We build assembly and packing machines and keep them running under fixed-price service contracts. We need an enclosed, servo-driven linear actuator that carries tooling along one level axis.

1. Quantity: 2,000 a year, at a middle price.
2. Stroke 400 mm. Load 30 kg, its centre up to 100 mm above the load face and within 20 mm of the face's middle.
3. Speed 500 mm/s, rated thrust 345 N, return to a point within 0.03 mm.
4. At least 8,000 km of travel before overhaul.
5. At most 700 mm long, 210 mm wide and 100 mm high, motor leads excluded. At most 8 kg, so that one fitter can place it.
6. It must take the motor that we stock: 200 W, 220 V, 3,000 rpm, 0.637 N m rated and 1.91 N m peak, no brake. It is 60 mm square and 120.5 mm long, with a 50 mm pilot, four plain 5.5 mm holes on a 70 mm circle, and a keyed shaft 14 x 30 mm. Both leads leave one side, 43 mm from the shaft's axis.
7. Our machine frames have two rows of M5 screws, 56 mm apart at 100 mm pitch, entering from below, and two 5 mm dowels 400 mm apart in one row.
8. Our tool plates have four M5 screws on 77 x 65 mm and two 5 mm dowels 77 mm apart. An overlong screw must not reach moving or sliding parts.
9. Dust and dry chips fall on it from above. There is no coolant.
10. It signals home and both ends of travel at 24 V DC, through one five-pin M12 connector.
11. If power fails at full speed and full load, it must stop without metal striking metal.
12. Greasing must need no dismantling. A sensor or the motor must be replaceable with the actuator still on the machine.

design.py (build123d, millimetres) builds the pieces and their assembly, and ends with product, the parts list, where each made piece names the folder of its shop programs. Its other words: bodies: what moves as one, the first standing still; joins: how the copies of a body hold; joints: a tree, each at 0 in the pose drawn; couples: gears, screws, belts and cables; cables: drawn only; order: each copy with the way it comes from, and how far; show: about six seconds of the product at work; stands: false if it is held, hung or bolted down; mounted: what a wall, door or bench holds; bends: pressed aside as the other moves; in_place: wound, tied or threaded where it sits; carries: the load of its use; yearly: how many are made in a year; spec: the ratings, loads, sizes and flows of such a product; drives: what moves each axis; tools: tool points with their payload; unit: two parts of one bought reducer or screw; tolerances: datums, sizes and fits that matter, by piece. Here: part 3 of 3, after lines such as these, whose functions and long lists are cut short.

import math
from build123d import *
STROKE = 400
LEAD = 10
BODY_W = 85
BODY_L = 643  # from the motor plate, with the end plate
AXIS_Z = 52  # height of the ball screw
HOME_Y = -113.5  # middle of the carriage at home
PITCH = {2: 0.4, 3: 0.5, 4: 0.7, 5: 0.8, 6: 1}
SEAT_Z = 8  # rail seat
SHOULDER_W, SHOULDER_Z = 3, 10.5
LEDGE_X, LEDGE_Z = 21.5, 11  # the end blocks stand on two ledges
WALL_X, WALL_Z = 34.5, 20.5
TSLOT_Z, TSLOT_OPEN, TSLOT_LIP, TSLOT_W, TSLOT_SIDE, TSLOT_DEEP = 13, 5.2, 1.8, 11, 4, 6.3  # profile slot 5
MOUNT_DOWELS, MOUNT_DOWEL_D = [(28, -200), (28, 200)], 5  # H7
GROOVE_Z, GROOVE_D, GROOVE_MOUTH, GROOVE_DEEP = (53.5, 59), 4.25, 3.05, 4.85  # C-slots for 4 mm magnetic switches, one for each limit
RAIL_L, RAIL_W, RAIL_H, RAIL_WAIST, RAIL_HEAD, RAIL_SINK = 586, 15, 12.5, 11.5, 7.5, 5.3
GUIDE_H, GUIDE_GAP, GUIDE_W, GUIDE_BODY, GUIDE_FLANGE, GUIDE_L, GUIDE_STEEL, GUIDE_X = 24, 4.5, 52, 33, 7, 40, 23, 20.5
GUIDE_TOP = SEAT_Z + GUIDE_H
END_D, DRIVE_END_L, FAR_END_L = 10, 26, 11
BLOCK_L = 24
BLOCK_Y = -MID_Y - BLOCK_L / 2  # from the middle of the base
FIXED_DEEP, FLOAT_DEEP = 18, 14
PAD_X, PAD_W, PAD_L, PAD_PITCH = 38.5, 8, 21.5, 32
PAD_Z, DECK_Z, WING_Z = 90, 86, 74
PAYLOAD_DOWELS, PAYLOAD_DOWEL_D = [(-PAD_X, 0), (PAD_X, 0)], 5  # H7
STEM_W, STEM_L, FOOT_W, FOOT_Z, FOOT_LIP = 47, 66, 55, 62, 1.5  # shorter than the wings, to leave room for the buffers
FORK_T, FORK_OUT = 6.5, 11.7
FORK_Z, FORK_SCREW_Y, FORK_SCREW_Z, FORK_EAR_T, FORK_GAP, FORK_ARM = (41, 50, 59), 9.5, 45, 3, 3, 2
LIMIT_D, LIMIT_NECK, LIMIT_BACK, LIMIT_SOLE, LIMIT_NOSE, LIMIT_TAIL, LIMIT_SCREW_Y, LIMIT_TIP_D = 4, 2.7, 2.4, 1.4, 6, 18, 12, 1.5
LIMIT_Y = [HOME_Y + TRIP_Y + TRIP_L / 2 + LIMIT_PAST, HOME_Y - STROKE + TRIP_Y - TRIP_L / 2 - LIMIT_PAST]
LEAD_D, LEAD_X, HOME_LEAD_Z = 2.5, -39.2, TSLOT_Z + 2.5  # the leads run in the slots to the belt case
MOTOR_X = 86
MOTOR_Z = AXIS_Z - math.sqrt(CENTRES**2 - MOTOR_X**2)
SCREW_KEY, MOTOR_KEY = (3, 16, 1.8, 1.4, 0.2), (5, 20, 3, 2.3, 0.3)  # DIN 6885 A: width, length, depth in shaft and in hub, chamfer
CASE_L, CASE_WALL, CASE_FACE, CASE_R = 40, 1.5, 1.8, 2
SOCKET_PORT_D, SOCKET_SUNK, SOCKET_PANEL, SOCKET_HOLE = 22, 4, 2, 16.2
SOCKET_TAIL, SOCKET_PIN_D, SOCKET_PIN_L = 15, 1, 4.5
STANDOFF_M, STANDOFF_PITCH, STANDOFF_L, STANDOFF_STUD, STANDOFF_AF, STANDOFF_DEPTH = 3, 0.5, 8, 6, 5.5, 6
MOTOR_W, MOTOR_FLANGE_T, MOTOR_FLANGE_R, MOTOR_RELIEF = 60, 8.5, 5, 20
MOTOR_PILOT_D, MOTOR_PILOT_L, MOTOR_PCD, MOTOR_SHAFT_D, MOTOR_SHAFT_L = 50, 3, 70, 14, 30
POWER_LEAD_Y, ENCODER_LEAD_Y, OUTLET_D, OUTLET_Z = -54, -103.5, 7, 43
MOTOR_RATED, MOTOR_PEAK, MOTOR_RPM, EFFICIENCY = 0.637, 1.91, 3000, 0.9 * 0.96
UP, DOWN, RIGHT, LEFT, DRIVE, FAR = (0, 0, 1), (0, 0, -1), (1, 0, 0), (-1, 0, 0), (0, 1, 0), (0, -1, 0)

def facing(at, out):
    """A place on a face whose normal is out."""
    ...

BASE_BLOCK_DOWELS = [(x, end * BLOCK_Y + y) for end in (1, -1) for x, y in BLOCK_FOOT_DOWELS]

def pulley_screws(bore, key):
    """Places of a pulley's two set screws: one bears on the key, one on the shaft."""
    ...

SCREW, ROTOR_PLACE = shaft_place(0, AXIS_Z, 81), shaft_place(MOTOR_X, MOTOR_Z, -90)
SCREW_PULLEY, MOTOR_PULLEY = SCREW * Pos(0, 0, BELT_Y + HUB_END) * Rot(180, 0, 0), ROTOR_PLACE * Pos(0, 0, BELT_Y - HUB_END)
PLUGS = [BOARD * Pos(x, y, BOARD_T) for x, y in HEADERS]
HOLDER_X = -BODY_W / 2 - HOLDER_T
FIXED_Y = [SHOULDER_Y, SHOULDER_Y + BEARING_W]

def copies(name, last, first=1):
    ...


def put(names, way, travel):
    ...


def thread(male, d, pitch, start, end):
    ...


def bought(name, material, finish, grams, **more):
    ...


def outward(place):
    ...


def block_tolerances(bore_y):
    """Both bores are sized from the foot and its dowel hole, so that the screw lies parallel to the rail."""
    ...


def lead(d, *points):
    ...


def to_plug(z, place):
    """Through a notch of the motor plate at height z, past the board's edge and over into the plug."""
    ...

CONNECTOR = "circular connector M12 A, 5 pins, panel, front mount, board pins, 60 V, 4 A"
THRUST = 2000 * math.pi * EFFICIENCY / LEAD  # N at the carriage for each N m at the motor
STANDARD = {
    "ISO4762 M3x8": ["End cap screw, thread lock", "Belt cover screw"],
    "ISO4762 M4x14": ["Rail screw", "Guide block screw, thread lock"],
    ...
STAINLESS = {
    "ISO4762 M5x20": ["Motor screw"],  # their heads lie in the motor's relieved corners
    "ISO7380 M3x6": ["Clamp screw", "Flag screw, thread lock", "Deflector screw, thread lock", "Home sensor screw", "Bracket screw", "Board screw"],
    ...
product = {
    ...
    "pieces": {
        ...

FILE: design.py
        "Board standoff": bought("male-female hexagon standoff M3 x 8 + 6, 5.5 across flats, brass", "brass", "brass", 1.78, threads=[
            thread(True, 3, PITCH[3], (0, 0, -0.75), (0, 0, -STANDOFF_STUD)), thread(False, 3, PITCH[3], (0, 0, STANDOFF_L), (0, 0, STANDOFF_L - STANDOFF_DEPTH))]),
        "Slot nut": bought("T-slot nut for profile, slot 5, M3, drop-in with ball, steel", "mild steel", "zinc steel", 2.6, threads=[thread(False, 3, PITCH[3], (0, 0, 0.8), (0, 0, -3.7))]),
        "Sensor socket shell": bought(CONNECTOR, "brass, nickel plated", "nickel", 18, threads=[
            thread(True, 16, 1.5, (0, 0, -SOCKET_TAIL), (0, 0, 0)), thread(False, 12, 1, (0, 0, -5), (0, 0, SOCKET_SUNK))]),
        "Sensor socket insert": bought(CONNECTOR, "pa66", "black plastic", 2),
        "Sensor socket contacts": bought(CONNECTOR, "brass, gold plated", "gold", 0.96),
        "Sensor socket nut": bought(CONNECTOR, "brass, nickel plated", "nickel", 2.8, threads=[thread(False, 16, 1.5, (0, 0, -5), (0, 0, -SOCKET_PANEL))]),
        **{name: {"bought": size} for size, names in STANDARD.items() for name in names},
        **{name: {"bought": size, "finish": "stainless steel"} for size, names in STAINLESS.items() for name in names},
    },
    "bodies": {
        "frame": ["Base-1"],
        "carriage": ["Carriage body-1", *copies("Guide block", 2), *copies("Guide block screw, thread lock", 4), "Ball nut-1", *copies("Nut flange screw, thread lock", 6),
                     *copies("Strip deflector", 2), *copies("Deflector screw, thread lock", 2), *copies("End cap", 2), *copies("End cap screw, thread lock", 4), *copies("Hold-down pad", 2),
                     *copies("Pad spring", 4), "Carriage cover-1", *copies("Carriage cover screw", 4), "Sensor flag-1", *copies("Flag screw, thread lock", 2),
                     *copies("Grease nipple", 3), *copies("Port O-ring", 3), "Trip magnet-1"],
        "spindle": ["Ball screw-1", *copies("Fixed bearing inner ring", 2), "Collar-1", "Locknut-1", "Locknut set screw, thread lock-1", "Support bearing inner ring-1", "Circlip-1",
                    "Spindle key-1", "Spindle pulley-1", *copies("Pulley set screw, thread lock", 4, 3)],
        "rotor": ["Servo motor rotor-1", "Motor key-1", "Motor pulley-1", *copies("Pulley set screw, thread lock", 2)],
    },
    "joins": [
        *[[pin, "Base-1", "press"] for pin in copies("Block dowel", 4)],
        *[[pin, "Bearing block-1", "press"] for pin in copies("Plate dowel", 2)],
        ["Shaft seal-1", "Bearing block-1", "press"],  # its rubber jacket is sold 0.2 over the seat and drawn as fitted
        ["Support bearing inner ring-1", "Ball screw-1", "press"],
        ["Circlip-1", "Ball screw-1", "snap"],
        ["Sensor socket insert-1", "Sensor socket shell-1", "press"],
        ["Buffer-1", "Bearing retainer-1", "glue"],
        ["Buffer-2", "Support block-1", "glue"],
        ["Trip magnet-1", "Carriage body-1", "glue"],
        ["Slot cover-1", "Side cover-2", "snap"],
        *[[part, "Junction board-1", "solder"] for part in ["Sensor socket contacts-1", *copies("Sensor header", 3)]],
        *[[f"Sensor plug-{k}", f"Sensor header-{k}", "press"] for k in (1, 2, 3)],  # the housing's friction lock
        *[[f"Hole plug-{k}", f"Side cover-{k}", "snap"] for k in (1, 2)],
        *[[f"Magnetic strip-{k}", "Sealing strip-1", "magnet"] for k in (1, 2)],
    ],
    "joints": [
        # the range is the controller's: the limits trip 1 beyond each end, the drive brakes in 6.5 at its peak, and the buffers stand at 9
        {"name": "stroke", "type": "slide", "on": "frame", "moves": "carriage", "at": (0, HOME_Y, GUIDE_TOP), "axis": FAR, "range": [0, STROKE]},
        {"name": "spindle", "type": "hinge", "on": "frame", "moves": "spindle", "at": (0, FIXED_Y[1], AXIS_Z), "axis": DRIVE},
        {"name": "motor", "type": "hinge", "on": "frame", "moves": "rotor", "at": (MOTOR_X, -MOTOR_FLANGE_T, MOTOR_Z), "axis": DRIVE},
    ],
    "couples": [
        {"follows": "spindle", "drive": "stroke", "ratio": 360 / LEAD, "between": ["Ball screw-1", "Ball nut-1"], "unit": True},
        {"follows": "motor", "drive": "spindle", "ratio": 1, "between": ["Motor pulley-1", "Spindle pulley-1"], "belt": "Timing belt-1"},
    ],
    "drives": [{"joint": "stroke", "by": ["Servo motor-1", "Servo motor rotor-1"], "rated": int(MOTOR_RATED * THRUST), "peak": int(MOTOR_PEAK * THRUST),
                "speed": MOTOR_RPM * LEAD / 60, "brake": False}],
    "tools": [{"on": "Carriage body-1", "at": (0, HOME_Y, PAD_Z), "payload_kg": 30}],
    "carries": [{"on": ["Carriage body-1"], "newtons": 300}],
    "bends": [["Sealing strip-1", name] for name in ["Carriage body-1", *copies("Strip deflector", 2), *copies("Deflector screw, thread lock", 2), *copies("End cap", 2),
                                                     *copies("Hold-down pad", 2)]],
    # Supply, all from the cabinet:
    #   200 to 230 V AC, 1.2 A rated and 3.6 A peak: servo drive -> motor lead (U, V, W, earth; 0.5 mm2) -> motor
    #   5 V DC, 0.2 A: servo drive -> encoder lead (5 V, 0 V, pairs A, B, Z) -> encoder
    #   24 V DC, 0.1 A: M12 socket, pin 1 plus and pin 3 minus -> junction board -> a keyed plug for each sensor (three cores of 0.14 mm2)
    #   home sensor -> pin 4 -> home input; near limit -> pin 2 and far limit -> pin 5, normally closed -> the drive's travel inhibits
    #   The drive limits the motor's current and heat; the mains breaker and a 0.5 A fuse for the 24 V are in the cabinet.
    #   The motor's case is earthed by its lead. The body carries only 24 V, and is bonded to the machine by its mounting screws.
    #   The machine's stop button cuts the drive by safe torque off. A level axis needs no brake; an upright one takes a brake motor.
    "cables": [
        *[lead(6, ((MOTOR_X, y, MOTOR_Z + OUTLET_Z), UP), ((MOTOR_X, y, PAD_Z - 1), UP)) for y in (POWER_LEAD_Y, ENCODER_LEAD_Y)],
        *[lead(LEAD_D, ((LEAD_X, y + LIMIT_TAIL, z), DRIVE), *to_plug(z, place)) for y, z, place in zip(LIMIT_Y, GROOVE_Z, PLUGS[1:])],
        lead(LEAD_D, ((HOLDER_X - FORK_OUT / 2, HOME_Y, FORK_Z[0]), DOWN), ((HOLDER_X - FORK_OUT / 2, HOME_Y + 2, TSLOT_Z + 12), (0, 0.4, -1)),
             ((-BODY_W / 2, HOME_Y + 16, TSLOT_Z), (1, 1.5, 0)), ((LEAD_X, HOME_Y + 40, HOME_LEAD_Z), DRIVE), *to_plug(HOME_LEAD_Z, PLUGS[0])),
    ],
    "order": [
        {"put": ["Base-1"]},
        put("Guide rail-1", UP, 40),
        put(copies("Rail screw", 10), UP, 40),
        put(copies("Slot nut", 2), DRIVE, 149),
        {"group": "fixed end", "steps": [
            {"put": ["Bearing block-1"]},
            put("Shaft seal-1", DRIVE, 10),
            put(["Fixed bearing outer ring-2", "Fixed bearing inner ring-2"], FAR, 25),
            put(["Fixed bearing outer ring-1", "Fixed bearing inner ring-1"], FAR, 20),
            put("Bearing retainer-1", FAR, 10),
            put(copies("Retainer screw, thread lock", 4), FAR, 15),
            put("Buffer-1", FAR, 10),
            put(copies("Plate dowel", 2), DRIVE, 15)]},
        put("@fixed end", UP, 40),
        put(copies("Block dowel", 2), DOWN, 25),
        put(copies("Block screw", 4), DOWN, 25),

        {"group": "slide", "steps": [
            {"put": ["Carriage body-1"]},
            put(copies("Port O-ring", 2), DOWN, 10),
            put(copies("Guide block", 2), DOWN, 10),
            put(copies("Guide block screw, thread lock", 4), DOWN, 25),
            put("Port O-ring-3", FAR, 15),
            put(copies("Grease nipple", 3), LEFT, 25),
            put("Trip magnet-1", DRIVE, 35),
            put(copies("Strip deflector", 2), UP, 20),
            put(copies("Deflector screw, thread lock", 2), UP, 25)]},
        put("@slide", FAR, 589),
        put(["Ball screw-1", "Ball nut-1"], FAR, 688),
        put("Collar-1", DRIVE, 50),
        put("Locknut-1", DRIVE, 45),
        put("Locknut set screw, thread lock-1", UP, 20),
        put(copies("Nut flange screw, thread lock", 6), FAR, 25),  # left loose until the far bearing is in, then tightened with the carriage at home
        {"group": "far end", "steps": [{"put": ["Support block-1"]}, put("Buffer-2", DRIVE, 10)]},
        put("@far end", FAR, 40),
        put(["Support bearing outer ring-1", "Support bearing inner ring-1"], FAR, 20),
        put("Circlip-1", FAR, 10),
        put(copies("Block dowel", 4, 3), DOWN, 25),
        put(copies("Block screw", 8, 5), DOWN, 25),
        *[step for k, way in ((1, RIGHT), (2, LEFT)) for step in (
            {"group": f"side {k}", "steps": [{"put": [f"Side cover-{k}"]}, put(f"Magnetic strip-{k}", FAR, 648)]},
            put(f"@side {k}", way, 40),
            put(copies("Side cover screw", 7 * k, 7 * k - 6), way, 15),
            put(f"Hole plug-{k}", way, 20))],
        put("Limit sensor-1", DRIVE, 94),
        put("Limit sensor-2", DRIVE, 514),  # in service both slide out through the motor plate's notch
        put(copies("Limit sensor screw", 2), LEFT, 10),
        put("Slot cover-1", LEFT, 10),
        put("Clamp shelf-1", UP, 10),
        put(copies("Shelf screw, thread lock", 2), UP, 15),
        put("Sealing strip-1", UP, 30),
        put("Strip clamp-2", FAR, 10),
        put(copies("Clamp screw", 4, 3), FAR, 10),
        put(copies("Hold-down pad", 2), UP, 20),
        put(copies("Pad spring", 4), UP, 20),
        put(copies("End cap", 2), UP, 20),
        put(copies("End cap screw, thread lock", 2), DRIVE, 25),
        put(copies("End cap screw, thread lock", 4, 3), FAR, 25),
        put("Carriage cover-1", UP, 10),
        put(copies("Carriage cover screw", 4), UP, 15),
        put("End plate-1", FAR, 10),
        put(copies("End plate screw", 4), FAR, 15),
        put("Motor plate-1", DRIVE, 45),
        put(copies("Plate screw", 4), DRIVE, 25),
        put("Strip clamp-1", UP, 10),  # the strip is drawn snug over the deflectors, let back 0.5 and clamped
        put(copies("Clamp screw", 2), UP, 15),
        put("Spindle key-1", outward(SCREW * facing((0, 0, 0), RIGHT)), 30),
        put("Spindle pulley-1", DRIVE, 30),
        *[put(f"Pulley set screw, thread lock-{k + 3}", outward(SCREW_PULLEY * place), 20) for k, place in enumerate(pulley_screws(END_D, SCREW_KEY))],
        {"group": "motor", "steps": [
            {"put": ["Servo motor-1", "Servo motor rotor-1"]},
            put("Motor key-1", outward(ROTOR_PLACE * facing((0, 0, 0), RIGHT)), 30),
            put("Motor pulley-1", DRIVE, 30),
            *[put(f"Pulley set screw, thread lock-{k + 1}", outward(MOTOR_PULLEY * place), 30) for k, place in enumerate(pulley_screws(MOTOR_SHAFT_D, MOTOR_KEY))]]},
        put("Nut plate-1", DRIVE, 15),
        put("@motor", FAR, 40),
        put(copies("Motor screw", 4), FAR, 25),  # snug, so that the motor still slides; tightened once the belt is tensioned
        # with the motor slid in, the belt is hooked over its flanged pulley and pushed onto the plain one from the end
        {"put": ["Timing belt-1"], "in_place": "wound"},
        put("Draw screw, thread lock-1", RIGHT, 25),
        put("Sensor holder-1", LEFT, 15),
        put(copies("Holder screw", 2), LEFT, 15),
        put("Home sensor-1", LEFT, 15),
        put(copies("Home sensor screw", 2), LEFT, 15),
        put("Sensor flag-1", UP, 40),
        put(copies("Flag screw, thread lock", 2), LEFT, 15),
        {"group": "board", "steps": [{"put": ["Junction board-1"]}, put(copies("Sensor header", 3), DRIVE, 10)]},
        {"group": "socket", "steps": [
            {"put": ["Socket bracket-1"]},
            put(["Sensor socket shell-1", "Sensor socket insert-1", "Sensor socket contacts-1"], DRIVE, 30),
            put("Sensor socket nut-1", FAR, 40),
            put("@board", FAR, 25)]},
        put("Board standoff-1", DRIVE, 15),
        put("@socket", DRIVE, 45),
        put(copies("Bracket screw", 2), DRIVE, 35),
        put("Board screw-1", DRIVE, 25),
        put(copies("Sensor plug", 3), DRIVE, 15),
        put("Belt cover-1", DRIVE, 45),
        put(copies("Belt cover screw", 4), DRIVE, 40),
    ],
    "tolerances": {
        "Base": {"general": "ISO 2768-mK", "datums": [(0, 0, 0), (RAIL_W / 2, 0, (SEAT_Z + SHOULDER_Z) / 2), (*BASE_BLOCK_DOWELS[0], LEDGE_Z / 2)],
                 "features": [{"at": (0, 0, SEAT_Z), "place": 0.03}, {"at": (WALL_X - 2, BLOCK_Y, LEDGE_Z), "place": 0.04},
                              *[{"at": (x, y, LEDGE_Z / 2), "size": "H7", "position": 0.05} for x, y in MOUNT_DOWELS]]},
        "Bearing block": block_tolerances(FIXED_DEEP / 2 - BLOCK_L / 2),
        "Support block": block_tolerances(BLOCK_L / 2 - FLOAT_DEEP / 2),
        "Carriage body": {"general": "ISO 2768-mK", "datums": [(0, 0, GUIDE_TOP), (GUIDE_W / 2, 0, GUIDE_TOP - FOOT_LIP / 2), (0, -STEM_L / 2, GUIDE_TOP + 2)],
                          "features": [{"at": (PAD_X, PAD_L / 3, PAD_Z), "place": 0.02},
                                       *[{"at": (x, y, DECK_Z), "size": "H7", "position": 0.03} for x, y in PAYLOAD_DOWELS]]},
    },
    "show": [{"move": {"stroke": STROKE}, "seconds": 2}, {"move": {"stroke": 150}, "seconds": 1.5}, {"move": {"stroke": 280}, "seconds": 1}, {"move": {"stroke": 0}, "seconds": 1.5}],
    "stands": False,
    "mounted": ["Base-1"],
    "spec": {
        "size": [BODY_L + CASE_L, 187, None],
        "grams": 7500,
        "volts": 220,
        "watts": 200,
        "rpm": MOTOR_RPM,
        "loads": [{"joint": "stroke", "newtons": int(MOTOR_RATED * THRUST)}],
        "mates": [["Carriage body-1", "M5"], ["Base-1", "M5"]],
    },
}
